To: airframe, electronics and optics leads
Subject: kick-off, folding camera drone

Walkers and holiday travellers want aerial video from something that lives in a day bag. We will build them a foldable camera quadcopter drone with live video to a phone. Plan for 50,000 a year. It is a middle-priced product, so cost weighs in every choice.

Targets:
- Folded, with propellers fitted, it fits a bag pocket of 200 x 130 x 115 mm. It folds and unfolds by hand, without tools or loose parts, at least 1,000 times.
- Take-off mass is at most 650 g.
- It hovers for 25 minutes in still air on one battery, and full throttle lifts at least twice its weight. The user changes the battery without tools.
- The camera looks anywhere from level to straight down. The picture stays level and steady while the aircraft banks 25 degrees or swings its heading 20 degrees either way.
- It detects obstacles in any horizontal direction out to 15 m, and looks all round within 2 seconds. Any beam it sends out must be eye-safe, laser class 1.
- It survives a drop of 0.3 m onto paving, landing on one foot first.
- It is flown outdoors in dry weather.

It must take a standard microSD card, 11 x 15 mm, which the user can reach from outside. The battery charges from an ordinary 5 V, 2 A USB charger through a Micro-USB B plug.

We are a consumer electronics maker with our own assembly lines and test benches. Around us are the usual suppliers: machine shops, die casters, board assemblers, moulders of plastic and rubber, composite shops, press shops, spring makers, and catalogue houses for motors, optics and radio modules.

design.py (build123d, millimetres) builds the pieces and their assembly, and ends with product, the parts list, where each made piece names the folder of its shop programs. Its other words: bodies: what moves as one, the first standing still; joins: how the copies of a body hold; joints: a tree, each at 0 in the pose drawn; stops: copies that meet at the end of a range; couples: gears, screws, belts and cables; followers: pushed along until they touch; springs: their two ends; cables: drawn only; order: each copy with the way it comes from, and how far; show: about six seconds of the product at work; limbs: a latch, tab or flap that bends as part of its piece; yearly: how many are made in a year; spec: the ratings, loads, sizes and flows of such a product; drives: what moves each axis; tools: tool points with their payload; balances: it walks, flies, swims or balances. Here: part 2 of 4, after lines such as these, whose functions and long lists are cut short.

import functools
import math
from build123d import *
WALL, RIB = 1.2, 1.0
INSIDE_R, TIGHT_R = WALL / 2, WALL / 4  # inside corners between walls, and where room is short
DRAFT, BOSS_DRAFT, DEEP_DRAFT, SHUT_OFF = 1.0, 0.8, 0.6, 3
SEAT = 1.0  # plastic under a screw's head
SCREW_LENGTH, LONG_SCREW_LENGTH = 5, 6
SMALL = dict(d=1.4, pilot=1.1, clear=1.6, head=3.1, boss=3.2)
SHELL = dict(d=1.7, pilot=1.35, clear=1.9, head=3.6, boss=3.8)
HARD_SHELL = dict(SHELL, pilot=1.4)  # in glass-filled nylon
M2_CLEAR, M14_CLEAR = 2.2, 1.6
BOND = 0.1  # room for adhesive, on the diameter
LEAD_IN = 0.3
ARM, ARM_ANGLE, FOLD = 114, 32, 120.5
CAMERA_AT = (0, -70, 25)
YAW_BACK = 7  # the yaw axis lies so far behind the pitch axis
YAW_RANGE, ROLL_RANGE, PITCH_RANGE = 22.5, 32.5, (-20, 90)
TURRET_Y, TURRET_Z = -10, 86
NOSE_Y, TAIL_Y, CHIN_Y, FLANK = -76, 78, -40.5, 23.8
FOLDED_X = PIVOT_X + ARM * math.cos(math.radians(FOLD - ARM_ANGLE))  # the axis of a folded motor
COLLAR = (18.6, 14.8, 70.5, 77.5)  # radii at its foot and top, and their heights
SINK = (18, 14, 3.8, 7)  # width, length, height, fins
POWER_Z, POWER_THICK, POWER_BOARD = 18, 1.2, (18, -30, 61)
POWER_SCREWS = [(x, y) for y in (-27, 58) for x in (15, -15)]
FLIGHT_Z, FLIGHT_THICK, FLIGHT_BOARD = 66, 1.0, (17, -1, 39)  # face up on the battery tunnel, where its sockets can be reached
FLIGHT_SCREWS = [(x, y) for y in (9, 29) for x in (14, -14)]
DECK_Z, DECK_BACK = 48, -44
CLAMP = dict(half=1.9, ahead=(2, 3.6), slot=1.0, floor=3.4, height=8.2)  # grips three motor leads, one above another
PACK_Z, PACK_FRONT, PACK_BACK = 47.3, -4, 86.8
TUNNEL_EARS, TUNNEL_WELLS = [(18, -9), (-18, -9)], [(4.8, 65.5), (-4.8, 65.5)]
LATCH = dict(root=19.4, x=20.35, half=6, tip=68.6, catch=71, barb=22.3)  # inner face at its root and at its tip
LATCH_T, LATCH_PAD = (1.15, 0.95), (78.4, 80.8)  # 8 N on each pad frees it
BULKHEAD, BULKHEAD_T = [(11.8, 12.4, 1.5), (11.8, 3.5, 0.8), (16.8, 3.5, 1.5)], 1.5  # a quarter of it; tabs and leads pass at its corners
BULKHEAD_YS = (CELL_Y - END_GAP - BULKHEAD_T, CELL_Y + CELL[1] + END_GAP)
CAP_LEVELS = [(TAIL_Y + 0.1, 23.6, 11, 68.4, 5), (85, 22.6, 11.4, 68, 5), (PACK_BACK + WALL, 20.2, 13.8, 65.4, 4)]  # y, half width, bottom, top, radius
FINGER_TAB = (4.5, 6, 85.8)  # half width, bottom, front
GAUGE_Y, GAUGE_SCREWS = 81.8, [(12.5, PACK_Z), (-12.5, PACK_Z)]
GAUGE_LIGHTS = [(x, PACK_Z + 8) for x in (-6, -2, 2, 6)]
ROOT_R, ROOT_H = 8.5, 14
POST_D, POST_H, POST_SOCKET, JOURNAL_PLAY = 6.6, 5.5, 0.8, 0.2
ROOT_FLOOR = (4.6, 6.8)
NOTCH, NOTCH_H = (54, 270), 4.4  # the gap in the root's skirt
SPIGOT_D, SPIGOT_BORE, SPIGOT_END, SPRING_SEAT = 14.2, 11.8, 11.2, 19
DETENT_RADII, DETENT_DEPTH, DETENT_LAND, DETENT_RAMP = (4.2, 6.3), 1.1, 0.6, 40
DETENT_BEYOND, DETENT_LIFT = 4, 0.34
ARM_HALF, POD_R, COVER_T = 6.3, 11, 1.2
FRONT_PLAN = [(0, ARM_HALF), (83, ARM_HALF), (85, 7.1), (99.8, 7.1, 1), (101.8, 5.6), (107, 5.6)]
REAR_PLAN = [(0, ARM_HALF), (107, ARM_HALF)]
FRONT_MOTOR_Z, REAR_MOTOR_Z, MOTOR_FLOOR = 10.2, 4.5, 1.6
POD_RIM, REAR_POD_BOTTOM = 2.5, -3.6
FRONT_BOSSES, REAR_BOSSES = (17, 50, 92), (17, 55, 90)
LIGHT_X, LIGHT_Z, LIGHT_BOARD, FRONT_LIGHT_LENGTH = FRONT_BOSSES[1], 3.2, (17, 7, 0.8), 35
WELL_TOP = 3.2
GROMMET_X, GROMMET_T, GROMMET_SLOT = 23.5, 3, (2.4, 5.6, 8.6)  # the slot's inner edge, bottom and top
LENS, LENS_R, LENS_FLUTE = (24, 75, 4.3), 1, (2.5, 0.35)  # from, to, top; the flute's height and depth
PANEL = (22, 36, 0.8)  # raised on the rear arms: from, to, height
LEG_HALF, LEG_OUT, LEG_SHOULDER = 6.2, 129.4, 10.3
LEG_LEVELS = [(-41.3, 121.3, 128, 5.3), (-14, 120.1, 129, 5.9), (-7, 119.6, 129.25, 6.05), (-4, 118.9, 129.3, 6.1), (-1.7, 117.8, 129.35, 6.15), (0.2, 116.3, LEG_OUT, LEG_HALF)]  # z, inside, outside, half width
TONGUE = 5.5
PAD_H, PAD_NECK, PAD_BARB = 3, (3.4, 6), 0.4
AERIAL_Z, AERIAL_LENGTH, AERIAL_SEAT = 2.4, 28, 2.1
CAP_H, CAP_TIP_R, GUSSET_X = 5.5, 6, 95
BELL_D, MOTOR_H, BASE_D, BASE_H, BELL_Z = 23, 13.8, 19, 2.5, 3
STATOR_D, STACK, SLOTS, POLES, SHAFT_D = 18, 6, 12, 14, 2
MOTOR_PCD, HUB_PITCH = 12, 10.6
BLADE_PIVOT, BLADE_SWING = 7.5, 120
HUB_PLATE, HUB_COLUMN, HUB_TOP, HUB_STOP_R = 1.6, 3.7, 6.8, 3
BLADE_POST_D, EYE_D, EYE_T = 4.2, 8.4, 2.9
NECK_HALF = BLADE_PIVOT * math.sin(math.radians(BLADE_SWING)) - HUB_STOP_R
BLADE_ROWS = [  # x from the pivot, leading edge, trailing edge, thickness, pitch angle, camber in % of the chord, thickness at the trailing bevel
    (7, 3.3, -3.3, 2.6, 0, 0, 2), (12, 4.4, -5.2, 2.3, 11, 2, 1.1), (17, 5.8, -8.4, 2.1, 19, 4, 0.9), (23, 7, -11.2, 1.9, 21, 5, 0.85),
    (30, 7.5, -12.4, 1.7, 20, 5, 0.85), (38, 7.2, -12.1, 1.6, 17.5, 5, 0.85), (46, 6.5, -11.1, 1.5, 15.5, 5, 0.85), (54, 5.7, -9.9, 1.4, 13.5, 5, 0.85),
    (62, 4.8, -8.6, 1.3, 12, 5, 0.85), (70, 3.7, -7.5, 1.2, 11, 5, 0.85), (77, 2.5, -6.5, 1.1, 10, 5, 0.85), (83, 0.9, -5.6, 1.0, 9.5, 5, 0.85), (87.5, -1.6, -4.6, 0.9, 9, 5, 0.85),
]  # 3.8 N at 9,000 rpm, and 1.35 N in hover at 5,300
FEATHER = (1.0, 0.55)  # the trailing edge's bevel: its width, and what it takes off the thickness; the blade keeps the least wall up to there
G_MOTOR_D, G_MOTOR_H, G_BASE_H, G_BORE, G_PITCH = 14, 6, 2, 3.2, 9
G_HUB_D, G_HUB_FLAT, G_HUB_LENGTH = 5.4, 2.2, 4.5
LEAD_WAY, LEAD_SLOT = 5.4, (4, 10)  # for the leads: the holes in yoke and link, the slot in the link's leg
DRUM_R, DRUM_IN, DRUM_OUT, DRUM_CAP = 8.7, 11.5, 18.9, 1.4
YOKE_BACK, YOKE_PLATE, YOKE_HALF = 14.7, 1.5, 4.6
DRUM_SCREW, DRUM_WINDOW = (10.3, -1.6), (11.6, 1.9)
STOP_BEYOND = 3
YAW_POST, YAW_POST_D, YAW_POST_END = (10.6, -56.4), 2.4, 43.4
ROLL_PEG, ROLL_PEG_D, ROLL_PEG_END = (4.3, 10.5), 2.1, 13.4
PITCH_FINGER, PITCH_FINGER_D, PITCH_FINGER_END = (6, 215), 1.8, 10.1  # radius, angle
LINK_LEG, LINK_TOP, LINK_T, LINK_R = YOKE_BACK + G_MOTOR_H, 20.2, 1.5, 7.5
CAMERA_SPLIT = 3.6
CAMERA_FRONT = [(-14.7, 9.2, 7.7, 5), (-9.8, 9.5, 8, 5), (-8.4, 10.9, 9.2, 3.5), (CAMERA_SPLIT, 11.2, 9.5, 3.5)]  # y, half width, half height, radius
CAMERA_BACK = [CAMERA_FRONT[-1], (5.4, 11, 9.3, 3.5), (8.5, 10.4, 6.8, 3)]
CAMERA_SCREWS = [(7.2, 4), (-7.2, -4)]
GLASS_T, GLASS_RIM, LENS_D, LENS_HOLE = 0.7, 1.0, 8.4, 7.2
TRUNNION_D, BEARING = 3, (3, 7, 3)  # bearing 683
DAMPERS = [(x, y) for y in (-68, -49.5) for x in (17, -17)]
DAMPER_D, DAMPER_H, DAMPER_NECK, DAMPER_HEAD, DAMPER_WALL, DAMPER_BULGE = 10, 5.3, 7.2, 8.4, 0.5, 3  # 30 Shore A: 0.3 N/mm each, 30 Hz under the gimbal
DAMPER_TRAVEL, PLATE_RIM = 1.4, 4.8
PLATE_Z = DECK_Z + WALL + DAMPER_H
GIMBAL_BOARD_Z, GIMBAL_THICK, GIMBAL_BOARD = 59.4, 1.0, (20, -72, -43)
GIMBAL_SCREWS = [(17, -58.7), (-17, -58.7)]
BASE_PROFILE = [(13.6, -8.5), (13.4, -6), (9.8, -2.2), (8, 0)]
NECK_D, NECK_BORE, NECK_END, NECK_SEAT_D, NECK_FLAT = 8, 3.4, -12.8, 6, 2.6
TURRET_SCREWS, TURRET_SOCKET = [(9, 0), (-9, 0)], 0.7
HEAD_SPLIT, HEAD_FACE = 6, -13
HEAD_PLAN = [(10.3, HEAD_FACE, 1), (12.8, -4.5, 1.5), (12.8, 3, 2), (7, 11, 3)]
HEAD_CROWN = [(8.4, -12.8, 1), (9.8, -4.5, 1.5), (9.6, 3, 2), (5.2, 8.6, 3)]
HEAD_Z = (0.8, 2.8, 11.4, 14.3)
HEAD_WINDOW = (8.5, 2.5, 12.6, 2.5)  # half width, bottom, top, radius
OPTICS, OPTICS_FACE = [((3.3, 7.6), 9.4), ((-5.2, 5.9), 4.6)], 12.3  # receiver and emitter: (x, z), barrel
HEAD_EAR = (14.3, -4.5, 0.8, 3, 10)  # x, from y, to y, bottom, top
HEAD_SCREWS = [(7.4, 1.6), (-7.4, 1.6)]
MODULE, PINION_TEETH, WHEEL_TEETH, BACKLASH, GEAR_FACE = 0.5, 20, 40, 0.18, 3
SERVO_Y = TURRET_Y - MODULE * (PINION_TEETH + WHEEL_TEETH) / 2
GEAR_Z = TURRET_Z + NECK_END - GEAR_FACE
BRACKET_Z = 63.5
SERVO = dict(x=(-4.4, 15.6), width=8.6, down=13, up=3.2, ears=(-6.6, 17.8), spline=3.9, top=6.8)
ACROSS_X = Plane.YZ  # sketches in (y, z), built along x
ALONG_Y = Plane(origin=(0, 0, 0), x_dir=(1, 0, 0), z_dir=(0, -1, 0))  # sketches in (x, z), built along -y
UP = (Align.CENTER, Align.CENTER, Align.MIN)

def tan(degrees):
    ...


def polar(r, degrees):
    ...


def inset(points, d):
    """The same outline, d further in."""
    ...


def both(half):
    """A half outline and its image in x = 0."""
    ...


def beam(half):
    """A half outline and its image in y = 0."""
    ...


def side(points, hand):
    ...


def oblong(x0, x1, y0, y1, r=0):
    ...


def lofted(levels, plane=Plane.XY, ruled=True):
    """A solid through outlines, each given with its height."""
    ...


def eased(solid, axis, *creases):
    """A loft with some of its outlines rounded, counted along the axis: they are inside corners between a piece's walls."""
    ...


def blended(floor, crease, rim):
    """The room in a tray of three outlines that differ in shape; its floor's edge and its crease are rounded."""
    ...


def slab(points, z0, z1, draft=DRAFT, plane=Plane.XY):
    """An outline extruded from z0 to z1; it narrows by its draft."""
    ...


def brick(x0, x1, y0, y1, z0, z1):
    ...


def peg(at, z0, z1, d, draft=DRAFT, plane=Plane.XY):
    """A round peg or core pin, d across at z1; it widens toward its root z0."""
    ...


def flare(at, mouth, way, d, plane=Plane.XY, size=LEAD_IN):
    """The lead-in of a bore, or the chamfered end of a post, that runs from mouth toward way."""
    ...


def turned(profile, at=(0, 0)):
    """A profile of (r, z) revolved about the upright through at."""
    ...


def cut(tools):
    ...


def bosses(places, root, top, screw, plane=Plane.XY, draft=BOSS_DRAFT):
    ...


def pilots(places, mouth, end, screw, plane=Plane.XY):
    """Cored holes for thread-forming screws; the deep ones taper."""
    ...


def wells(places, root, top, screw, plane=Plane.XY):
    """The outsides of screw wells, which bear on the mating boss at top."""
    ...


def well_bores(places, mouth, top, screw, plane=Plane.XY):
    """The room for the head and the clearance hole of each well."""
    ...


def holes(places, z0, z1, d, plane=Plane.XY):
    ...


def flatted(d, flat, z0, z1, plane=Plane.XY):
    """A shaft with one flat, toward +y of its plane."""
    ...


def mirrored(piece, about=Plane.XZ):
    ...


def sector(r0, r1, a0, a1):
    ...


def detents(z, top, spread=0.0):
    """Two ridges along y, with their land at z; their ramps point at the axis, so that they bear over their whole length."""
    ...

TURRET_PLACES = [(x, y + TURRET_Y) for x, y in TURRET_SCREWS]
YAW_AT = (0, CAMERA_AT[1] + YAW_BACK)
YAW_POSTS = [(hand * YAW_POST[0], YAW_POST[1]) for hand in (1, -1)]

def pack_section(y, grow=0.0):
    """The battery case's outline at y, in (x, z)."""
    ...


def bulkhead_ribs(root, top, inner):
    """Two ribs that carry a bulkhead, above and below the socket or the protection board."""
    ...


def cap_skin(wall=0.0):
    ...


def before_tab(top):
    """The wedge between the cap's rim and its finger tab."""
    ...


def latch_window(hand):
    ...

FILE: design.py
@functools.cache
def make_battery_cap():
    root, x, half, tip, catch, barb = LATCH.values()
    end = PACK_BACK + WALL
    with BuildPart() as cap:
        add(cap_skin())
        half_tab, tab_z, tab_y = FINGER_TAB
        first, _, chin, *_ = CAP_LEVELS[0]
        add(slab(oblong(-half_tab, half_tab, tab_z, 15, 1), -tab_y, -end, 0, ALONG_Y))
        add(slab([(first, chin), (tab_y + 0.2, chin - 0.15), (tab_y + 0.2, chin + 2), (first, chin + 0.5)], -2 * half_tab, 2 * half_tab, 0, ACROSS_X) & before_tab(chin + 2))
        cut(eased(cap_skin(WALL), Axis.Y, 1, 2))
        cut([latch_window(1), latch_window(-1)])
        for hand in (1, -1):  # side latches: a sprung arm with its barb and finger pad; the case's wall limits its travel
            arm = lambda y, inner, t, h: (-y, side(oblong(inner, inner + t, PACK_Z - h, PACK_Z + h), hand))
            add(lofted([arm(tip, x, LATCH_T[1], half), arm(PACK_BACK + 0.3, root, LATCH_T[0], half + 0.2)], ALONG_Y))
            ledge = lambda y0, y1, h: oblong(y0, y1, PACK_Z - h, PACK_Z + h)
            add(lofted([(hand * (x + 0.7), ledge(tip, catch, half - 0.3)), (hand * barb, ledge(catch - 0.5, catch, half - 0.4))], ACROSS_X))
            add(slab(ledge(*LATCH_PAD, half - 0.3), hand * (x + 0.1), hand * 23.2, 1.5, ACROSS_X))
        add(bosses(GAUGE_SCREWS, -PACK_BACK - 0.2, -GAUGE_Y, SMALL, ALONG_Y))
        cut(pilots(GAUGE_SCREWS, -GAUGE_Y, -PACK_BACK, SMALL, ALONG_Y))
        add(bulkhead_ribs(PACK_BACK + 0.2, BULKHEAD_YS[1] + BULKHEAD_T, 10.9))
        _, seat = pack_section(PACK_BACK, 0.1)
        add([slab(oblong(-12, 12, z, z + way * 1.1), -PACK_BACK - 0.2, -PACK_BACK + 2.5, 0, ALONG_Y) for z, way in ((seat[0][1], -1), (seat[2][1], 1))])  # ribs that locate the case
        cut(holes(GAUGE_LIGHTS, -PACK_BACK + 1, -end - 1, 2, ALONG_Y) + holes([(0, PACK_Z + 1)], -PACK_BACK + 1, -end - 1, 7.4, ALONG_Y))
        cut(slab(oblong(-4.3, 4.3, PACK_Z - 9.8, PACK_Z - 6.2, 1), -PACK_BACK + 1, -end - 1, 0, ALONG_Y))  # Micro-USB B charging socket
    return cap.part


def bulkhead_outline():
    return both([*[(x, -z, r) for x, z, r in BULKHEAD], *reversed(BULKHEAD)])


def make_cell_bulkhead():
    """Spreads a knock over the ends of the cells."""
    with BuildPart() as bulkhead:
        add(slab(bulkhead_outline(), 0, BULKHEAD_T, 0))
    return bulkhead.part


def make_power_button():
    """The key on two sprung bars, in one piece with the light pipes of the charge gauge."""
    face = -PACK_BACK
    with BuildPart() as key:
        with BuildSketch(ALONG_Y.offset(face)):
            with Locations((0, PACK_Z + 8)):
                RectangleRounded(18, 3.4, 1)
            with Locations((7.4, PACK_Z + 4), (-7.4, PACK_Z + 4)):
                Rectangle(1.2, 7.2)
            with Locations((0, PACK_Z + 1)):
                Rectangle(16, 1.2)
                Circle(4.2)
        extrude(amount=RIB)
        add(holes(GAUGE_LIGHTS, face, face - WALL, 1.6, ALONG_Y) + holes([(0, PACK_Z + 1)], face, face - WALL - 0.3, 6.9, ALONG_Y))
    return key.part


# ---------------------------------------------------------------- arms; as drawn they fold toward +y
POD = (ARM, 0)
MOTOR_HOLES = [polar(MOTOR_PCD / 2, 45 + 90 * k) for k in range(4)]
POD_HOLES = [(ARM + x, y) for x, y in MOTOR_HOLES]


def along(xs):
    return [(x, 0) for x in xs]


def root_notch():
    """The gap in the root's skirt: the wires leave through it, and its ceiling rides on the heel rest."""
    gap = slab(sector(0.1, ROOT_R + 2, *NOTCH)[:-1], -0.1, NOTCH_H, SHUT_OFF)
    return gap & turned([(6, -1), (ROOT_R + 1.2, -1), (ROOT_R + 0.3, NOTCH_H + 1), (6, NOTCH_H + 1)])


def leg_tongue():
    """Reaches from the arm into the leg, and takes the knocks on the foot"""
    return slab(oblong(ARM + 7, LEG_OUT - WALL, WALL - LEG_HALF, LEG_HALF - WALL, 0.8), FRONT_MOTOR_Z - 1, -TONGUE, DEEP_DRAFT + 0.3)


@functools.cache
def arm_room(front):
    """All that the core forms in an arm: the wire channel, the chambers under the root and under the motor."""
    floor = (FRONT_MOTOR_Z if front else REAR_MOTOR_Z) - MOTOR_FLOOR
    plan = [(4, ARM_HALF), (ARM - 14, ARM_HALF, 2 * WALL)]
    with BuildPart() as room:
        add(eased(slab(inset(beam(plan), WALL + 0.05), -5, ROOT_H - WALL, DEEP_DRAFT), Axis.Z, -1))
        cut(peg((0, 0), ROOT_FLOOR[0], ROOT_H, 2 * ROOT_R - 0.2))
        cut(slab([(3, -ARM_HALF), (10.6, -ARM_HALF), (10.6, -3.3), (7.6, 2.4), (3, 2.4)], ROOT_H, ROOT_FLOOR[0] - 0.2, DEEP_DRAFT))  # backs the wall where it meets the hull's stop
        add(peg((0, 0), -5, ROOT_FLOOR[0], 2 * (ROOT_R - WALL)))
        add(eased(peg(POD, -5, floor, 2 * (POD_R - WALL) - 0.3, BOSS_DRAFT), Axis.Z, -1))
        add(slab(oblong(ARM - 18, ARM - 7.4, -3.2, 3.2), -5, floor + MOTOR_FLOOR + 1.2))  # way for the motor's leads
        if front:
            cut(leg_tongue())
            add(slab(oblong(ARM + 6, LEG_OUT - 2 * WALL - 0.25, 2 * WALL - LEG_HALF + 0.25, LEG_HALF - 2 * WALL - 0.25, 0.5), -TONGUE - 1, floor, DEEP_DRAFT))
        add(root_notch())
    return room.part


def lens_outline(x0, x1, bottom, top, r):
    return [(x0, bottom), (x1, bottom), (x1, top, r), (x0, top, r)]


def lens_notch():
    x0, x1, top = LENS
    return slab([(-4.5, -1), (-4.5, top), (-ARM_HALF - 0.3, top), (-ARM_HALF - 1, -1)], x0, x1, 0, ACROSS_X) & slab(lens_outline(x0, x1, -1, top, LENS_R), 0, 10, 0, ALONG_Y)


def arm(front):
    motor_z, places = (FRONT_MOTOR_Z, FRONT_BOSSES) if front else (REAR_MOTOR_Z, REAR_BOSSES)
    rim, plan = motor_z + POD_RIM, beam(FRONT_PLAN if front else REAR_PLAN)
    bore = SPIGOT_D + JOURNAL_PLAY
    with BuildPart() as part:
        add(lofted([(COVER_T, plan), (ROOT_H - 0.5, inset(plan, 0.15)), (ROOT_H, inset(plan, 0.6))]))
        if front:
            add(slab(beam([(85, 6.2, 0.6), (101, 6.2, 2.5)]), ROOT_H - 0.7, ROOT_H + 0.3, 20))
        else:
            x0, x1, proud = PANEL
            add(slab([(x0 - 1, 5.8), (x0, ARM_HALF + proud), (x1, ARM_HALF + proud), (x1 + 1, 5.8)], COVER_T, ROOT_H - 0.2, DEEP_DRAFT))
            add(slab(oblong(x0, x1, -5.9, ARM_HALF + proud - 0.3), ROOT_H - 0.7, ROOT_H + 0.3, 20))
        cut(peg(POD, ROOT_H + 1, rim, BELL_D + 1.4))
        add(turned([(0, 0), (ROOT_R, 0), (ROOT_R, COVER_T), (ROOT_R - 0.12, ROOT_H), (0, ROOT_H)]))
        skirt = [] if front else [(0, REAR_POD_BOTTOM), (POD_R - 0.08, REAR_POD_BOTTOM)]
        add(turned([*(skirt or [(0, COVER_T)]), (POD_R, COVER_T), (POD_R - (rim - COVER_T) * tan(DRAFT), rim), (0, rim)], POD))
        if front:
            shoulder = oblong(ARM + 6, LEG_OUT, -LEG_HALF, LEG_HALF, 1.8)
            add(lofted([(COVER_T, shoulder), (LEG_SHOULDER - 0.8, inset(shoulder, 0.15)), (LEG_SHOULDER, inset(shoulder, 0.9))]))
            add(leg_tongue())
            add(slab(oblong(ARM - 1.2, ARM + 1.2, POD_R - 1, FOLDED_X - FLANK), COVER_T, motor_z, DEEP_DRAFT))  # the folded arm rests on this rib
        cut(arm_room(front))
        cut([peg(POD, rim + 1, motor_z, BASE_D + 0.2), flare(POD, rim, -1, BASE_D + 0.25)])
        # root: journal tube below, cam track and upper journal above
        tube, under = POST_D / 2 + WALL, ROOT_FLOOR[0]
        add(turned([(0, 0), (tube, 0), (tube + under * tan(DRAFT), under, INSIDE_R), (tube + WALL, under), (tube + WALL, under + 0.2), (0, under + 0.2)]))
        cut([peg((0, 0), 0, ROOT_FLOOR[1], POST_D + JOURNAL_PLAY, BOSS_DRAFT), flare((0, 0), 0, 1, POST_D + JOURNAL_PLAY + 0.15)])
        cut(turned([(0, ROOT_FLOOR[1]), (bore / 2 - 0.04, ROOT_FLOOR[1], TIGHT_R), (bore / 2 + 0.05, ROOT_H - 0.6), (bore / 2 + 0.05 + LEAD_IN, ROOT_H), (0, ROOT_H)]))
        for swing in (-DETENT_BEYOND, FOLD + DETENT_BEYOND):
            cut([Rot(0, 0, ARM_ANGLE - swing) * notch for notch in detents(ROOT_FLOOR[1] - DETENT_DEPTH, ROOT_FLOOR[1] + 0.1, 0.4)])
        # bosses and ribs for the cover, holes for the motor
        for x in places:
            add(bosses([(x, 0)], ROOT_H - 1, WELL_TOP + LIGHT_BOARD[2] * (front and x == LIGHT_X), SHELL))
            add(slab(oblong(x - 0.6, x + 0.6, -5.6, 5.6), ROOT_H - 1, ROOT_H - 4, DEEP_DRAFT))
        pod_boss, screw = (WELL_TOP, HARD_SHELL) if front else (REAR_POD_BOTTOM + LIGHT_BOARD[2], SHELL)
        add(bosses([POD], motor_z - 1, pod_boss, SHELL))
        cut(pilots(along(places), WELL_TOP, ROOT_H - WALL - 0.3, screw) + pilots([POD], pod_boss, motor_z - 1, screw) + holes(POD_HOLES, motor_z - MOTOR_FLOOR, motor_z, M2_CLEAR))
        if front:
            cut(lens_notch())
    return part.part


@functools.cache
def make_front_left_arm():
    return arm(True)


def make_front_right_arm():
    return mirrored(make_front_left_arm())


@functools.cache
def make_rear_right_arm():
    return arm(False)


def make_rear_left_arm():
    return mirrored(make_rear_right_arm())


PAD_AT = ((LEG_LEVELS[0][1] + LEG_LEVELS[0][2]) / 2, 0, LEG_LEVELS[0][0])


def pad_neck():
    return oblong(-PAD_NECK[0] / 2, PAD_NECK[0] / 2, -PAD_NECK[1] / 2, PAD_NECK[1] / 2, 1)


def leg_skin(wall=0.0):
    levels = [(z + wall * (k == 0), inset(oblong(x0, x1, -half, half, 1.8), wall)) for k, (z, x0, x1, half) in enumerate(LEG_LEVELS)]
    return lofted([*levels, (COVER_T + bool(wall), inset(levels[-1][1], -0.01 * bool(wall)))] if wall else levels)


def cover_plate(plan, places):
    """The strip that closes an arm's channel, with its screw wells and locating rails."""
    with BuildPart() as plate:
        add(lofted([(0, inset(plan, 0.6)), (0.6, inset(plan, 0.05)), (COVER_T, plan)]))
        cut(peg((0, 0), -1, 2, 2 * ROOT_R + 0.4, 0))
        add([slab(oblong(x0, x1, way * 3.8, way * 4.8), 1, COVER_T + 1.5, 0) for way in (1, -1) for x0, x1 in ((17.5, 21.5), (79, 87))])
        add(wells(along(places), 1, WELL_TOP, SHELL))
    return plate.part


@functools.cache
def make_left_leg_cover():
    places = (*FRONT_BOSSES, ARM)
    x0, x1, _ = LENS
    with BuildPart() as cover:
        add(cover_plate(beam([(2, ARM_HALF), *FRONT_PLAN[1:]]), places))
        add(turned([(0, 0.2), (POD_R - 0.5, 0.2), (POD_R, 0.7), (POD_R, COVER_T), (0, COVER_T)], POD))
        add([slab(oblong(ARM + 2, LEG_OUT, -LEG_HALF, LEG_HALF, 1.8), 0.2, COVER_T, 0), leg_skin()])
        cut([leg_skin(WALL), Pos(*PAD_AT) * slab(pad_neck(), -1, WALL + 1, 0)])
        cut(well_bores(along(places), -1, WELL_TOP, SHELL))
        cut(slab(oblong(x0, x1, -ARM_HALF - 1, -4.95), -1, 2, 0))
        add([slab(oblong(x - 2, x + 2, -3.75, -2.75), 1, COVER_T + 2.5, 0) for x in (x0 + 5, x1 - 5)])  # ribs behind the lens
    return cover.part


def make_right_leg_cover():
    return mirrored(make_left_leg_cover())


@functools.cache
def make_rear_cover():
    with BuildPart() as cover:
        add(cover_plate(beam([(2, ARM_HALF), (ARM - 5, ARM_HALF)]), REAR_BOSSES))
        cut(peg(POD, -1, 2, 2 * POD_R + 0.4, 0))
        cut(well_bores(along(REAR_BOSSES), -1, WELL_TOP, SHELL))
    return cover.part


def pod_cap_skin(wall=0.0):
    tip = REAR_POD_BOTTOM - CAP_H
    return turned([(0, tip + wall), (CAP_TIP_R - 0.4 * wall, tip + wall), (POD_R - 0.1 - wall, REAR_POD_BOTTOM - 0.6 + 0.4 * wall), (POD_R - 0.08 - wall, REAR_POD_BOTTOM), (0, REAR_POD_BOTTOM)], POD)


def round_pod():
    """The room that a cap's gusset leaves for the pod."""
    return peg(POD, REAR_POD_BOTTOM, 1, 2 * POD_R + 0.55, -SHUT_OFF)


def gusset(wall=0.0):
    tip = REAR_POD_BOTTOM - CAP_H
    top = lambda z, x, half: (z, oblong(x, ARM - 4, -half + wall, half - wall))
    return lofted([top(tip + 0.6 + 1.2 * wall, ARM - 7.5 + 0.5 * wall, 3.6), top(0, GUSSET_X + 1.7 * wall, 5.6)]) - round_pod()


@functools.cache
def make_pod_cap():
    with BuildPart() as cap:
        add([pod_cap_skin(), gusset()])
        cut([pod_cap_skin(WALL), gusset(WALL)])
        add(wells([POD], REAR_POD_BOTTOM - CAP_H + 1, REAR_POD_BOTTOM, SHELL))
        cut(well_bores([POD], REAR_POD_BOTTOM - CAP_H, REAR_POD_BOTTOM, SHELL))
    return cap.part


def make_cable_grommet():
    """Wedged in an arm's channel, it presses all the leads against the wall; the step under them clears the light lens."""
    (inner, low, high), half, roof = GROMMET_SLOT, ARM_HALF - WALL + 0.05, ROOT_H - WALL
    corners = [(-3.4, COVER_T), (half, COVER_T), (half, roof, INSIDE_R), (-half, roof, INSIDE_R), (-half, high), (-inner, high, 0.5), (-inner, low, 0.5), (-3.4, low)]
    with BuildPart() as grommet:
        add(slab(corners, -GROMMET_T / 2, GROMMET_T / 2, 0, ACROSS_X))
    return grommet.part


def make_light_lens():
    """The strip in the front arm's lower edge; z is its thickness, y its height."""
    x0, x1, top = LENS
    half = (x1 - x0) / 2 - 0.1
    with BuildPart() as lens:
        add(slab(oblong(-half - 1.5, half + 1.5, COVER_T, top + 1), 0, 1.05, 0))
        add(slab(lens_outline(-half, half, COVER_T, top - 0.05, LENS_R), 0.2, 1.2, 0))
        add(lofted([(1.2, lens_outline(-half, half, 0.1, top - 0.05, LENS_R)), (2.2, lens_outline(-half + 0.6, half - 0.6, 0.6, top - 0.4, LENS_R - 0.4))]))
        cut(peg((LENS_FLUTE[0], 2.2 - LENS_FLUTE[1] + 2), -half + 1.5, half - 1.5, 4, 0, ACROSS_X))
    return lens.part


def make_leg_pad():
    _, x0, x1, half = LEG_LEVELS[0]
    sole = inset(oblong((x0 - x1) / 2, (x1 - x0) / 2, -half, half, 1.8), WALL - 0.15)
    with BuildPart() as pad:
        add(lofted([(-PAD_H, inset(sole, 0.5)), (-PAD_H + 0.6, sole), (0, inset(sole, -0.3))]))
        add(slab(pad_neck(), 0, WALL, 0))
        add(lofted([(WALL, inset(pad_neck(), -PAD_BARB)), (AERIAL_Z + 3, pad_neck())]))  # barb inside the leg
        cut(peg((0, 0), AERIAL_Z + 3, AERIAL_Z, AERIAL_SEAT, 0))  # holds the aerial
    return pad.part


# ---------------------------------------------------------------- propellers
HUB_HOLES = [(0, HUB_PITCH / 2), (0, -HUB_PITCH / 2)]
BLADE_PIVOTS = [(BLADE_PIVOT, 0), (-BLADE_PIVOT, 0)]


def make_propeller_hub():
    with BuildPart() as hub:
        with BuildSketch():
            SlotCenterToCenter(HUB_PITCH, 5.2, rotation=90)
            SlotCenterToCenter(2 * BLADE_PIVOT, 4)
            Circle(5.5)
        extrude(amount=HUB_PLATE)
        add([peg(at, 0, HUB_COLUMN, 5.8) for at in BLADE_PIVOTS] + [peg(at, HUB_COLUMN, HUB_TOP - LEAD_IN, BLADE_POST_D, DEEP_DRAFT) for at in BLADE_PIVOTS])
        add([flare(at, HUB_TOP - LEAD_IN, 1, BLADE_POST_D - 2 * LEAD_IN) for at in BLADE_PIVOTS])
        add(peg((0, 0), 0, HUB_TOP, 2 * HUB_STOP_R - 0.06, DEEP_DRAFT))  # the blades fold against this post
        cut(holes(HUB_HOLES, 0, HUB_PLATE, M2_CLEAR) + holes([(0, 0)], 0, 2, SHAFT_D + 0.05) + [peg((0, 0), HUB_TOP, 2, 3.4)])
        cut(pilots(BLADE_PIVOTS, HUB_TOP, 0, HARD_SHELL))
    return hub.part


def make_hub_plate():
    with BuildPart() as plate:
        with BuildSketch():
            SlotCenterToCenter(2 * BLADE_PIVOT, 7.6)
        extrude(amount=WALL)
        chamfer(plate.edges().group_by(Axis.Z)[-1], 0.3)
        cut(holes(BLADE_PIVOTS, 0, WALL, SHELL["clear"]))
    return plate.part


def on_camber(row, share, up=0.0):
    """A point of a blade's section: a share of the chord behind the leading edge, and up from the camber line."""
    x, lead, trail, _, angle, camber, _ = row
    across, inside = lead + (trail - lead) * share, min(max(share, 0), 1)
    return Vector(x, across, across * tan(angle) + (lead - trail) * camber / 25 * inside * (1 - inside) + up)


@functools.cache
def make_ccw_blade():
    def aerofoil(row):
        """The thickness of a NACA four-digit section on a parabolic camber line."""
        _, lead, trail, thick, _, _, edge = row
        half = lambda s: (thick - edge / 3) * (1.4845 * s ** 0.5 - 0.63 * s - 1.758 * s ** 2 + 1.4215 * s ** 3 - 0.518 * s ** 4) + edge * s / 2
        steps, reach = [k / 5 for k in range(-5, 6)], 1 - FEATHER[0] / (lead - trail)
        points = [on_camber(row, reach * t * t, math.copysign(half(t * t), t)) for t in steps]
        tail = [on_camber(row, 1, way * (edge - FEATHER[1]) / 2) for way in (1, -1)]
        return Wire([Edge.make_spline(points, parameters=steps), *Wire.make_polygon([points[-1], *tail, points[0]], close=False).edges()])

    sections = [aerofoil(row) for row in BLADE_ROWS]
    with BuildPart() as blade:
        with BuildSketch(Plane.XY.offset(-EYE_T / 2)):
            Circle(EYE_D / 2)
            Rectangle(BLADE_ROWS[0][0] + 0.2, 2 * NECK_HALF, align=(Align.MIN, Align.CENTER))
            Circle(BLADE_POST_D / 2 + 0.12, mode=Mode.SUBTRACT)
        extrude(amount=EYE_T)
        add(Solid.make_loft(sections))
    return blade.part


def make_cw_blade():
    return mirrored(make_ccw_blade())


# ---------------------------------------------------------------- gimbal
G_HOLES = [(G_PITCH / 2, 0), (-G_PITCH / 2, 0)]
G_HOLES_UPRIGHT = [(0, G_PITCH / 2), (0, -G_PITCH / 2)]
YAW_SEAT = CAMERA_AT[2] + LINK_TOP + G_MOTOR_H


def damper_bulge(wall=0.0):
    """The ball of a damper on its tube; with a wall, the room in them."""
    neck, half, end = DAMPER_NECK / 2 - wall, DAMPER_BULGE / 2 - wall, DAMPER_H / 2 + 2 * WALL
    with BuildPart() as ball:
        with BuildSketch(Plane.XZ):
            with BuildLine():
                Polyline((neck, half), (neck, end), (0, end), (0, -end), (neck, -end), (neck, -half))
                ThreePointArc((neck, -half), (DAMPER_D / 2 - wall, 0), (neck, half))
            make_face()
        revolve(axis=Axis.Z)
    return ball.part


def make_damper():
    """A thin-walled hollow ball, with a shoulder and a barb at each end."""
    neck, head, top = DAMPER_NECK / 2, DAMPER_HEAD / 2, DAMPER_H / 2
    rings = [[(neck - 0.1, top - 0.7), (head, top - 0.5), (head, top), (neck - 0.1, top)], [(neck - 0.1, top + WALL), (head, top + WALL), (neck - 0.1, top + 2 * WALL)]]
    with BuildPart() as damper:
        add(damper_bulge())
        add([turned([(r, way * z) for r, z in ring]) for ring in rings for way in (1, -1)])
        cut(damper_bulge(DAMPER_WALL))
    return damper.part


def plate_dish(wall=0.0):
    return peg(YAW_AT, PLATE_Z + WALL, YAW_SEAT + wall, G_MOTOR_D + 1.2 - 2 * wall, 8)


def make_gimbal_plate():
    xs, ys = zip(*DAMPERS)
    with BuildPart() as plate:
        add(slab(inset(oblong(min(xs), max(xs), min(ys), max(ys), 0.2), -PLATE_RIM), PLATE_Z, PLATE_Z + WALL, 0))
        add(plate_dish())
        cut(plate_dish(WALL))
        add(bosses(GIMBAL_SCREWS, PLATE_Z + 1, GIMBAL_BOARD_Z, SMALL))
        for x, y in YAW_POSTS:  # each stops the yaw link and, with its hole in the deck and its rib, the dampers' travel
            add([peg((x, y), PLATE_Z + 0.2, YAW_POST_END, YAW_POST_D, DEEP_DRAFT), slab(oblong(x - 3.8, x + 3.8, y - 0.55, y + 0.55), PLATE_Z + 0.2, DECK_Z + WALL + DAMPER_TRAVEL, DEEP_DRAFT)])
        cut(pilots(GIMBAL_SCREWS, GIMBAL_BOARD_Z, PLATE_Z, SMALL) + holes(DAMPERS, PLATE_Z, PLATE_Z + WALL, DAMPER_NECK))
        cut(holes([(x, y + YAW_AT[1]) for x, y in G_HOLES], YAW_SEAT, PLATE_Z, M14_CLEAR) + holes([YAW_AT], YAW_SEAT, PLATE_Z, LEAD_WAY))
    return plate.part


def under_link_arm():
    """The room under the yaw link's arm, which thickens toward the leg."""
    front = YAW_BACK - LINK_R - 1
    return slab([(front, LINK_TOP - LINK_T + 0.1), (LINK_LEG, LINK_TOP - LINK_T - 0.12), (LINK_LEG, -20), (front, -20)], -20, 20, 0, ACROSS_X)


def make_yaw_link():
    with BuildPart() as link:
        with BuildSketch(Plane.XY.offset(LINK_TOP)):
            with Locations((0, YAW_BACK)):
                Circle(LINK_R)
                Rectangle(11, LINK_LEG + 2.2 - YAW_BACK, align=(Align.CENTER, Align.MIN))
        extrude(amount=-2.5)
        with BuildSketch(ALONG_Y.offset(-LINK_LEG)):
            Circle(LINK_R)
            Rectangle(11, LINK_TOP - 1, align=(Align.CENTER, Align.MIN))
        extrude(amount=-2.2)
        cut(under_link_arm())
        add([peg(at, -LINK_LEG - 0.2, -ROLL_PEG_END, ROLL_PEG_D, DEEP_DRAFT, ALONG_Y) for at in both([ROLL_PEG])])  # stops of the roll yoke
        cut(holes([(x, y + YAW_BACK) for x, y in G_HOLES], 15, LINK_TOP, M14_CLEAR) + holes([(0, YAW_BACK)], 15, LINK_TOP, LEAD_WAY))
        half, top = LEAD_SLOT[0] / 2, LEAD_SLOT[1]
        cut([*holes(G_HOLES, -LINK_LEG, -LINK_LEG - 3, M14_CLEAR, ALONG_Y), slab(oblong(-half, half, -half, top, 1.5), -LINK_LEG, -LINK_LEG - 3, 0, ALONG_Y)])
        cut([peg(at, -LINK_LEG - 3, -LINK_LEG - WALL, 2.9, 0, ALONG_Y) for at in G_HOLES])
    return link.part


def teardrop(less=0.0):
    """The side view of a drum and its arm, in (y, z)."""
    lean = math.asin(DRUM_R / math.hypot(YOKE_BACK, YOKE_HALF)) - math.atan2(YOKE_HALF, YOKE_BACK)
    r, back = DRUM_R - less, YOKE_BACK - less
    touch = Vector(r * math.sin(lean), r * math.cos(lean))
    corner = Vector(back, touch.Y - (back - touch.X) * math.tan(lean))
    flip = lambda p: Vector(p.X, -p.Y)
    return Wire([Edge.make_three_point_arc(touch, (-r, 0), flip(touch)), Edge.make_line(flip(touch), flip(corner)), Edge.make_line(flip(corner), corner), Edge.make_line(corner, touch)])


def drum(x0, x1, less0=0.0, less1=0.0):
    return Solid.make_loft([ACROSS_X.offset(x) * teardrop(less) for x, less in ((x0, less0), (x1, less1))], True)


def yoke_gap():
    """The room between the drums, in which the camera swings."""
    return slab(both([(DRUM_IN + 0.25, -DRUM_R - 1), (DRUM_IN, YOKE_BACK - YOKE_PLATE, 0.8)]), -15, 15, 0)


def drum_pocket(hand):
    return drum(hand * (DRUM_IN + 1.15), hand * DRUM_OUT, 1.25, 1.1)


def yoke_windows(hand):
    """The openings in a drum's inner wall: for the pitch axis and, on the left, for the leads; on the right, for the stop finger."""
    ends = hand * (DRUM_IN - 0.5), hand * (DRUM_IN + 1.3)
    at, d = (DRUM_WINDOW, G_BORE) if hand > 0 else (polar(*PITCH_FINGER), PITCH_FINGER_D + 0.3)
    return holes([(0, 0)], *ends, G_HUB_D + 1 if hand > 0 else 5.6, ACROSS_X) + holes([at], *ends, d, ACROSS_X)


def make_roll_yoke():
    _, ring, width = BEARING
    inner = DRUM_IN + 1.15
    with BuildPart() as yoke:
        add(drum(-DRUM_OUT, DRUM_OUT))
        cut(yoke_gap())
        add(peg((0, 0), -YOKE_BACK, YOKE_PLATE - YOKE_BACK, G_MOTOR_D, 0, ALONG_Y))
        cut([drum_pocket(1), drum_pocket(-1)])
        add([peg(DRUM_SCREW, hand * (inner - 0.2), hand * DRUM_OUT, SMALL["boss"], DEEP_DRAFT, ACROSS_X) for hand in (1, -1)])
        cut(pilots([DRUM_SCREW], DRUM_OUT, inner, SMALL, ACROSS_X) + pilots([DRUM_SCREW], -DRUM_OUT, -inner, SMALL, ACROSS_X))
        add(peg((0, 0), -inner + 0.2, -inner - width, ring + 2.4, DRAFT, ACROSS_X))  # seat of the idler bearing
        cut(holes([(0, 0)], -inner, -DRUM_OUT, ring + BOND, ACROSS_X) + [flare((0, 0), -inner - width, 1, ring + BOND, ACROSS_X)] + yoke_windows(1) + yoke_windows(-1))
        cut(holes(G_HOLES_UPRIGHT, -YOKE_BACK, -YOKE_BACK + YOKE_PLATE, M14_CLEAR, ALONG_Y) + holes([(0, 0)], -YOKE_BACK, -YOKE_BACK + YOKE_PLATE, LEAD_WAY, ALONG_Y))
    return yoke.part


def drum_cap(hand):
    face = DRUM_OUT + DRUM_CAP
    with BuildPart() as cap:
        add([drum(hand * DRUM_OUT, hand * (face - 0.9), 0, 0.02), drum(hand * (face - 0.9), hand * face, 0.02, 0.9)])
        rim = drum(hand * (DRUM_OUT + 0.2), hand * (DRUM_OUT - 1.2), 1.18, 1.2) - drum(hand * (DRUM_OUT + 0.2), hand * (DRUM_OUT - 1.2), 2.1, 2.1)
        add(rim & brick(-face, face, 5.4, 9.6, -DRUM_R, DRUM_R))  # two ribs locate it in the drum
        cut(holes([DRUM_SCREW], 0, hand * face, SMALL["clear"], ACROSS_X) + holes([DRUM_SCREW], hand * (DRUM_OUT + SEAT), hand * face, SMALL["head"], ACROSS_X))
        if hand > 0:  # carries the pitch motor's stator
            cut(holes(G_HOLES_UPRIGHT, 0, face, M14_CLEAR, ACROSS_X) + holes(G_HOLES_UPRIGHT, DRUM_OUT + SEAT, face, 2.9, ACROSS_X))
        else:  # keeps the idler bearing in its seat
            end = DRUM_IN + 1.15 + BEARING[2] + 0.25
            add(peg((0, 0), -DRUM_OUT - 0.2, -end, 8, DRAFT, ACROSS_X) - peg((0, 0), -end, -DRUM_OUT - 0.2, 5.6, DRAFT, ACROSS_X))
            add(peg(polar(*PITCH_FINGER), -DRUM_OUT - 0.2, -PITCH_FINGER_END, PITCH_FINGER_D, DEEP_DRAFT, ACROSS_X))  # stops the camera
    return cap.part


def make_motor_drum_cap():
    return drum_cap(1)


def make_idler_drum_cap():
    return drum_cap(-1)


def camera_skin(rows, wall=0.0):
    """A camera shell through its rows; with a wall, the room in it."""
    if wall:
        steps = (GLASS_T + 0.1 + wall, wall / 2, wall / 2, 0) if rows is CAMERA_FRONT else (0, -wall / 3, -wall)
        rows = [(y + step, *sizes) for (y, *sizes), step in zip(rows, steps)]
    return lofted([(-y, inset(oblong(-w, w, -h, h, r), wall)) for y, w, h, r in rows], ALONG_Y)


def pitch_groove():
    """The arc in the camera's right side, in which the stop finger runs."""
    r, angle = PITCH_FINGER
    first, last = angle - PITCH_RANGE[1] - STOP_BEYOND + 1, angle - PITCH_RANGE[0] + STOP_BEYOND - 1
    with BuildPart() as groove:
        with BuildSketch(ACROSS_X.offset(0.25 - PITCH_FINGER_END)):
            with BuildLine(mode=Mode.PRIVATE) as path:
                CenterArc((0, 0), r, first, last - first)
            SlotArc(path.wire(), PITCH_FINGER_D + 0.3)
        extrude(amount=-10)
    return groove.part


def trunnion_seats():
    """The pitch motor's flatted hub is bonded in on the left, the dowel on the right; they find their line before the adhesive sets."""
    mouth = lambda hand, d: flare((0, 0), hand * 11.3, -hand, d, ACROSS_X, 0.5)
    hub = flatted(G_HUB_D + BOND, G_HUB_FLAT + BOND / 2, 8, 12, Plane((0, 0, 0), (0, 0, -1), (1, 0, 0)))
    return [hub.fuse(mouth(1, G_HUB_D + BOND)), peg((0, 0), -8, -12, TRUNNION_D + BOND, 0, ACROSS_X).fuse(mouth(-1, TRUNNION_D + BOND))]


def screw_ribs(y):
    return [slab(oblong(x, x * 1.55, z * 0.75, z * 1.15), -y, -CAMERA_SPLIT, DEEP_DRAFT, ALONG_Y) for x, z in CAMERA_SCREWS]


def glass_recess():
    _, w, h, r = CAMERA_FRONT[0]
    return inset(oblong(-w, w, -h, h, r), GLASS_RIM)


def make_camera_front():
    face = -CAMERA_FRONT[0][0]
    with BuildPart() as shell:
        add(eased(camera_skin(CAMERA_FRONT), Axis.Y, 1))
        add([slab(oblong(x - 0.55, x + 0.55, -9.1, -7), 8.3, face - 2, DRAFT, ALONG_Y) for x in (-3.6, -1.2, 1.2, 3.6)])  # cooling ribs under the snout
        cut(eased(camera_skin(CAMERA_FRONT, WALL), Axis.Y, 0, 1, 2))
        within = camera_skin(CAMERA_FRONT, WALL / 2)
        pads = [slab(side(oblong(8.5, 11.4, -half, half), hand), 10, -CAMERA_SPLIT, DEEP_DRAFT, ALONG_Y) for hand, half in ((1, 4), (-1, 7.2))]
        for tool in pads + bosses(CAMERA_SCREWS, face, -CAMERA_SPLIT, SMALL, ALONG_Y) + screw_ribs(-face):
            add(tool & within)
        cut([slab(glass_recess(), face - GLASS_T - 0.1, face + 1, 0, ALONG_Y), peg((0, 0), 11, face, LENS_HOLE, 0, ALONG_Y), *trunnion_seats(), pitch_groove()])
        cut(pilots(CAMERA_SCREWS, -CAMERA_SPLIT, 2, SMALL, ALONG_Y))
    return shell.part

def make_camera_back():
    back = -CAMERA_BACK[-1][0]
    with BuildPart() as shell:
        add(camera_skin(CAMERA_BACK))
        cut(eased(camera_skin(CAMERA_BACK, WALL), Axis.Y, 1, 2))
        within = camera_skin(CAMERA_BACK, WALL / 2)
        for tool in wells(CAMERA_SCREWS, back, -CAMERA_SPLIT, SMALL, ALONG_Y) + screw_ribs(-back):
            add(tool & within)
        add(slab(oblong(-0.65, 0.65, -4, 4), back + 1, 0.35, DEEP_DRAFT, ALONG_Y))  # backs the sensor board in a knock
        cut(well_bores(CAMERA_SCREWS, back - 0.5, -CAMERA_SPLIT, SMALL, ALONG_Y))
    return shell.part


# ---------------------------------------------------------------- turret
BASE_Z = BASE_PROFILE[0][1]


def turret_base_skin(wall=0.0):
    return turned([(0, BASE_Z), *[(r - wall * (1 if z < -5 else 0.5), z - wall * (z > -5) - 0.4 * wall * (z == -6)) for r, z in BASE_PROFILE], (0, -wall)])


def turret_journal():
    return peg((0, 0), 0, NECK_END + 0.2, NECK_D + 0.2, DEEP_DRAFT).fuse(flare((0, 0), 0, -1, NECK_D + 0.4))


def make_turret_base():
    with BuildPart() as base:
        add(turret_base_skin())
        cut(turret_base_skin(WALL))
        add(peg((0, 0), -1, NECK_END + 0.2, NECK_D + 2.5, DEEP_DRAFT))  # journal
        for boss in bosses(TURRET_SCREWS, 0, BASE_Z, SMALL):
            add(boss & turret_base_skin(WALL / 2))
        end = BASE_Z - WALL - TURRET_SOCKET + 0.1
        add(holes(TURRET_SCREWS, BASE_Z, end, SMALL["boss"]))  # through the canopy into the servo bracket, which sets the gears' centres
        cut([turret_journal(), *pilots(TURRET_SCREWS, end, end + 4.8, SMALL)])
    return base.part


def head_levels(upper, wall):
    floor, low, high, roof = HEAD_Z
    plan, crown = inset(both(HEAD_PLAN), wall), inset(both(HEAD_CROWN), 0.85 * wall)
    way, edge, end = (1, high, roof) if upper else (-1, low, floor)
    return [(HEAD_SPLIT, plan), (edge - way * 0.5 * wall, inset(plan, 0.08)), (end - way * wall, crown)]


def head_skin(upper, wall=0.0):
    return lofted(head_levels(upper, wall))


def head_room(upper):
    """The room in a shell of the head, with all its corners rounded."""
    return blended(*[(z, [(x, y, max(r, 1.5 * INSIDE_R)) for x, y, r in points]) for z, points in reversed(head_levels(upper, WALL))])


def head_window():
    half, z0, z1, r = HEAD_WINDOW
    lean = lambda z: half + 0.2 - abs(z - HEAD_SPLIT) * tan(SHUT_OFF)
    return lofted([(-HEAD_FACE - 2, shape := both([(lean(z0), z0, r), (lean(HEAD_SPLIT), HEAD_SPLIT), (lean(z1), z1, r)])), (-HEAD_FACE + 1, shape)], ALONG_Y)


def head_shell(upper):
    x, y0, y1, z0, z1 = HEAD_EAR
    with BuildPart() as shell:
        add(head_skin(upper))
        add([slab(side(oblong(11.8, x, y0, y1, 0.6), hand), HEAD_SPLIT, z1 if upper else z0, 4) for hand in (1, -1)])
        cut([head_room(upper), head_window()])
    return shell.part


def neck_bore():
    return [peg((0, 0), HEAD_Z[0] + 2, NECK_END + 1.5, NECK_D - 3, DEEP_DRAFT), peg((0, 0), NECK_END + 2, NECK_END - GEAR_FACE, NECK_BORE - 0.2, DEEP_DRAFT)]


def make_head_lower_shell():
    floor = HEAD_Z[0]
    with BuildPart() as shell:
        add(head_shell(False))
        add([peg((0, 0), floor + 0.2, 0, 11, 0), peg((0, 0), 0, NECK_END, NECK_D, DEEP_DRAFT), flatted(NECK_SEAT_D, NECK_FLAT, NECK_END, NECK_END - GEAR_FACE)])
        add(wells(HEAD_SCREWS, floor + 1, HEAD_SPLIT, SMALL))
        cut(well_bores(HEAD_SCREWS, -1, HEAD_SPLIT, SMALL))
        cut(neck_bore())
    return shell.part


def make_head_upper_shell():
    with BuildPart() as shell:
        add(head_shell(True))
        for boss in bosses(HEAD_SCREWS, HEAD_Z[-1], HEAD_SPLIT + 0.8, SMALL):
            add(boss & head_skin(True, WALL / 2))
        cut(pilots(HEAD_SCREWS, HEAD_SPLIT, HEAD_Z[-1] - 1.6, SMALL))
    return shell.part


def involute_gear(teeth):
    """The outline of a spur gear of 20 degrees, with a tooth on +x."""
    pitch = MODULE * teeth / 2
    base, root, tip = pitch * math.cos(math.radians(20)), pitch - 1.25 * MODULE, pitch + MODULE
    unroll = lambda r: math.degrees(math.tan(a := math.acos(min(base / r, 1))) - a)
    half = lambda r: 90 / teeth - math.degrees(BACKLASH / 4 / pitch) + unroll(pitch) - unroll(r)
    radii, edges = (root, max(base, root + 0.2) + 0.15, tip), []
    for k in range(teeth):
        rising, falling = ([polar(r, 360 * k / teeth + way * half(r)) for r in radii] for way in (-1, 1))
        edges += [Edge.make_three_point_arc(*rising), Edge.make_line(rising[-1], falling[-1]), Edge.make_three_point_arc(*falling[::-1])]
        edges.append(Edge.make_line(falling[0], polar(root, 360 * (k + 1) / teeth - half(root))))
    return Face(Wire(edges))


def make_turret_pinion():
    with BuildPart() as pinion:
        extrude(involute_gear(PINION_TEETH), GEAR_FACE, dir=(0, 0, 1))
        cut([flatted(NECK_SEAT_D + 0.1, NECK_FLAT + 0.05, 0, GEAR_FACE), flare((0, 0), GEAR_FACE, -1, NECK_SEAT_D - 0.2, size=0.45)])
    return pinion.part


WHEEL_HUB = BRACKET_Z + WALL + SERVO["top"] - GEAR_Z  # the spline's end, above the wheel's underside


def make_servo_wheel():
    with BuildPart() as wheel:
        extrude(involute_gear(WHEEL_TEETH).rotate(Axis.Z, 180 / WHEEL_TEETH), GEAR_FACE - 0.4, dir=(0, 0, 1))
        cut(peg((0, 0), 0, 1.3, 16, DRAFT))
        add(peg((0, 0), 1.5, -1.2, 6.2, DRAFT))
        cut([flatted(SERVO["spline"] - 0.04, 1.6, -1.2, WHEEL_HUB), flare((0, 0), -1.2, 1, SERVO["spline"] - 0.3, size=0.45), peg((0, 0), 0, GEAR_FACE, SMALL["clear"], 0)])
    return wheel.part


SERVO_EARS = [(x, SERVO_Y) for x in SERVO["ears"]]


def make_servo_bracket():
    top, roof = BRACKET_Z + WALL, COLLAR[3] - WALL
    (x0, x1), half = SERVO["x"], SERVO["width"] / 2 + 0.15
    with BuildPart() as bracket:
        add(slab([(-12.6, SERVO_Y - 6.3, 3), (20.4, SERVO_Y - 6.3, 2), (20.4, SERVO_Y + 6.3, 2), (12.6, TURRET_Y - 4, 3), (12.6, TURRET_Y + 4, 3), (-12.6, TURRET_Y + 4, 3)], BRACKET_Z, top, 0))
        add(wells(TURRET_PLACES, top - 0.2, roof, SMALL) + bosses(SERVO_EARS, BRACKET_Z + 0.2, top - 4.6, SMALL))
        cut(well_bores(TURRET_PLACES, BRACKET_Z, roof - TURRET_SOCKET, SMALL) + pilots(SERVO_EARS, top, top - 5, SMALL))
        cut(holes(TURRET_PLACES, roof - TURRET_SOCKET, roof, SMALL["boss"] + 0.1) + [flare(at, roof, -1, SMALL["boss"] + 0.1) for at in TURRET_PLACES])
        cut(slab(oblong(-5.8, 5.8, TURRET_Y - 3.5, TURRET_Y + 8, 2), BRACKET_Z, top, 0))  # way for the turret's leads and their plugs
        cut(slab(oblong(x0 - 0.15, x1 + 0.15, SERVO_Y - half, SERVO_Y + half), top, top - 5, -DEEP_DRAFT))
    return bracket.part


# ---------------------------------------------------------------- circuit boards and heat sink
def board(points, thickness, places, hole):
    with BuildPart() as bare:
        add(slab(points, 0, thickness, 0))
        cut(holes(places, 0, thickness, hole))
    return bare.part


def power_outline():
    half, y0, y1 = POWER_BOARD
    x, y = TUNNEL_EARS[0]
    return both([(half, y0, 2), (half, y - 3, 0.6), (x - 2.6, y - 3, 1), (x - 2.6, y + 3, 1), (half, y + 3, 0.6), (half, y1, 2)])


def plain_outline(size):
    half, y0, y1 = size
    return oblong(-half, half, y0, y1, 1.5)


def light_outline(length=LIGHT_BOARD[0]):
    return oblong(-length / 2, length / 2, -LIGHT_BOARD[1] / 2, LIGHT_BOARD[1] / 2, 2)


def make_power_board():
    return board(power_outline(), POWER_THICK, POWER_SCREWS, SHELL["clear"])


def make_flight_board():
    return board(plain_outline(FLIGHT_BOARD), FLIGHT_THICK, FLIGHT_SCREWS, SMALL["clear"])


def make_gimbal_board():
    return board(plain_outline(GIMBAL_BOARD), GIMBAL_THICK, GIMBAL_SCREWS, SMALL["clear"])


def make_light_board():
    return board(light_outline(), LIGHT_BOARD[2], [(0, 0)], SHELL["clear"])


def make_front_light_board():
    return board(light_outline(FRONT_LIGHT_LENGTH), LIGHT_BOARD[2], [(0, 0)], SHELL["clear"])


def make_cable_clamp():
    """Stands under a screw of the power board, and keeps the folding of an arm off the soldered ends of its leads."""
    half, (near, far), slot, floor, height = CLAMP.values()
    with BuildPart() as clamp:
        with BuildSketch():
            Circle(SHELL["head"] / 2 + 0.4)
            Rectangle(2 * half, far, align=(Align.CENTER, Align.MAX))
            Circle(SHELL["clear"] / 2, mode=Mode.SUBTRACT)
        extrude(amount=SEAT)
        add(slab(oblong(-half, half, -far, -near), SEAT, height, DEEP_DRAFT))
        mouth = [(slot / 2, floor), (slot / 2 + 0.04, height - 0.6), (slot / 2 + 0.3, height)]
        cut(slab(both(mouth), near - 1, far + 1, 0, ALONG_Y))
    return clamp.part


def sink_profile():
    """(across, up) of the extrusion; its base lies on 0 and its fins hang below."""
    width, _, height, fins = SINK
    step = (width - RIB) / (fins - 1)
    points = [(width / 2, 0), (-width / 2, 0)]
    for k in range(fins):
        x = -width / 2 + k * step
        points += [(x, -WALL)] * (k > 0) + [(x, -height), (x + RIB, -height)] + [(x + RIB, -WALL)] * (k < fins - 1)
    return points


def make_heat_sink():
    with BuildPart() as sink:
        add(slab(sink_profile(), -SINK[1] / 2, SINK[1] / 2, 0, ALONG_Y))
    return sink.part


# ---------------------------------------------------------------- bought parts
def cross_head_screw(d, length, head, height, point):
    with BuildPart() as screw:
        tip = [(d * 0.1, -length), (d / 2, -length + 0.8 * d)] if point else [(d * 0.38, -length), (d / 2, -length + 0.12 * d)]
        add(turned([(0, -length), *tip, (d / 2, 0), (head / 2, 0), (head / 2, height * 0.55), (head * 0.34, height), (0, height)]))
        with Locations((0, 0, height)):
            Box(head * 0.55, head * 0.13, height, mode=Mode.SUBTRACT)
            Box(head * 0.13, head * 0.55, height, mode=Mode.SUBTRACT)
    return screw.part


def make_tapping_screw(kind, length):
    d = kind["d"]
    return cross_head_screw(d, length, round(1.9 * d, 1), 0.83 * d, True)


def make_m2_screw():
    return cross_head_screw(2, 4, 4, 1.6, False)


def make_wafer_screw():
    return cross_head_screw(1.4, 3, 2.5, 0.5, False)


def make_vent_screw():
    return cross_head_screw(SHELL["d"], SCREW_LENGTH, 4.2, 0.6, True)


MOTOR_BEARINGS = (0.9, 7.6)


def make_motor_base():
    with BuildPart() as base:
        with BuildSketch():
            Circle(BASE_D / 2)
            with PolarLocations(BASE_D / 2, 4):
                Circle(3.4, mode=Mode.SUBTRACT)
        extrude(amount=BASE_H)
        Cylinder(3.3, MOTOR_BEARINGS[1] + 2.5, align=UP)
        cut(holes(MOTOR_HOLES, 0, BASE_H, 2) + holes([(0, 0)], 0, MOTOR_H, 4) + holes([(0, 0)], 0, MOTOR_BEARINGS[0] + 2.5, 5) + holes([(0, 0)], MOTOR_BEARINGS[1], MOTOR_H, 5))
    return base.part


def make_motor_bearing():
    with BuildPart() as bearing:
        add(turned(oblong(SHAFT_D / 2 + 0.01, 2.5, 0, 2.5)))
    return bearing.part


def make_motor_windings():
    middle = BELL_Z + 1 + STACK / 2
    with BuildPart() as stator:
        with Locations((0, 0, middle)):
            Cylinder(4.3, STACK)
            with PolarLocations(6.2, SLOTS):
                Box(4.4, 1.2, STACK)
                Box(3.4, 2.3, STACK + 1.8)
            with PolarLocations(STATOR_D / 2 - 0.5, SLOTS):
                Box(0.7, 3.2, STACK)
            Cylinder(3.3, MOTOR_H, mode=Mode.SUBTRACT)
    return stator.part


def make_motor_bell():
    r, roof = BELL_D / 2, MOTOR_H - 1.2
    with BuildPart() as bell:
        add(turned([(r - 0.9, BELL_Z), (r, BELL_Z), (r, MOTOR_H - 0.5), (r - 0.5, MOTOR_H), (0, MOTOR_H), (0, roof), (r - 0.9, roof)]))
        with BuildSketch(Plane.XY.offset(roof)):
            Circle(r - 2)
            Circle(3.6, mode=Mode.SUBTRACT)
            Rectangle(BELL_D, 3, mode=Mode.SUBTRACT)
            Rectangle(4.4, BELL_D, mode=Mode.SUBTRACT)
        extrude(amount=2, mode=Mode.SUBTRACT)  # air windows between four spokes
        with Locations((0, 0, BELL_Z + 1 + STACK / 2)):
            with PolarLocations(STATOR_D / 2 + 0.95, POLES):
                Box(1.4, 3.4, STACK + 0.6)  # magnets
        add(holes(HUB_HOLES, MOTOR_H - 2.5, MOTOR_H, 3.8) + holes([(0, 0)], MOTOR_BEARINGS[1] + 2.6, MOTOR_H, 3.6))
        add(holes([(0, 0)], 0.2, MOTOR_H + 1.8, SHAFT_D) + holes([(0, 0)], 0.4, 0.8, 3.4))  # shaft and clip
        cut(holes(HUB_HOLES, MOTOR_H - 2.5, MOTOR_H, 2))
    return bell.part


def make_gimbal_stator():
    with BuildPart() as stator:
        Cylinder(G_MOTOR_D / 2, G_BASE_H, align=UP)
        Cylinder(5.5, G_MOTOR_H - 2.1, align=UP)
        cut(holes(G_HOLES, 0, G_BASE_H + 0.5, 1.4) + holes([(0, 0)], 0, G_MOTOR_H, G_BORE + 0.9) + [brick(-1.9, 1.9, 0, G_MOTOR_D, 0, G_BASE_H)])  # with the groove for the leads
    return stator.part


def make_gimbal_rotor(hub=False):
    rim, shaft = G_BASE_H + 0.2, G_BORE / 2 + 0.4
    with BuildPart() as rotor:
        add(turned([(5.8, rim), (G_MOTOR_D / 2, rim), (G_MOTOR_D / 2, G_MOTOR_H), (G_BORE / 2, G_MOTOR_H), (G_BORE / 2, rim), (shaft, rim), (shaft, G_MOTOR_H - 2), (5.8, G_MOTOR_H - 2)]))
        if hub:
            add(flatted(G_HUB_D, G_HUB_FLAT, G_MOTOR_H, G_MOTOR_H + G_HUB_LENGTH) - peg((0, 0), 0, 20, G_BORE, 0))
        else:
            cut(holes(G_HOLES, G_MOTOR_H - 2, G_MOTOR_H, 1.4))
    return rotor.part


def make_idler_ring(outer):
    bore, outside, width = BEARING
    with BuildPart() as ring:
        add(turned(oblong(2.2, outside / 2, 0, width) if outer else oblong(bore / 2, 2.15, 0, width)))
    return ring.part


def make_trunnion():
    with BuildPart() as pin:
        Cylinder(TRUNNION_D / 2, 8, align=UP)
        chamfer(pin.edges().filter_by(GeomType.CIRCLE), 0.3)
    return pin.part


def make_camera_module():
    seat = -CAMERA_FRONT[0][0] - GLASS_T - 0.1 - WALL
    with BuildPart() as module:
        add([peg((0, 0), 4, seat, LENS_D, 0, ALONG_Y), peg((0, 0), seat, seat + 1.1, LENS_HOLE - 0.2, 0, ALONG_Y)])
        add([slab(oblong(-4.8, 4.8, -4.8, 4.8, 1), 1.4, 5, 0, ALONG_Y), slab(oblong(-5.2, 5.2, -5.2, 5.2, 1), 0.6, 1.4, 0, ALONG_Y)])
        cut(peg((0, 0), seat + 1.1, seat + 0.5, 3.6, 55, ALONG_Y))
    return module.part


def make_camera_glass():
    face = -CAMERA_FRONT[0][0]
    with BuildPart() as glass:
        add(slab(inset(glass_recess(), 0.1), face - GLASS_T - 0.1, face - 0.1, 0, ALONG_Y))
    return glass.part


def make_rangefinder():
    half, z0, z1, r = HEAD_WINDOW
    face = OPTICS_FACE
    with BuildPart() as unit:
        add(slab(oblong(-half + 0.2, half - 0.2, z0 + 0.1, z1 - 0.1, r), 3.4, face, 0, ALONG_Y))
        add(slab(both([(2.8, -3.6), (2.8, 4), (9.4, 4, 1), (9.4, -5, 1), (2, -5)])[::-1], HEAD_SPLIT, HEAD_SPLIT + 0.8, 0))
        cut(holes(HEAD_SCREWS, 0, 10, SMALL["clear"]))
        for at, d in OPTICS:
            add(peg(at, face, face + 1.1, d, 0, ALONG_Y))
            cut(peg(at, face + 0.3, face + 1.1, d - 1.5, 0, ALONG_Y))
        cut([slab(oblong(-7.2, -2.6, z, z + 0.6), face - 0.4, face, 0, ALONG_Y) for z in (9.2, 10.4)])
    return unit.part
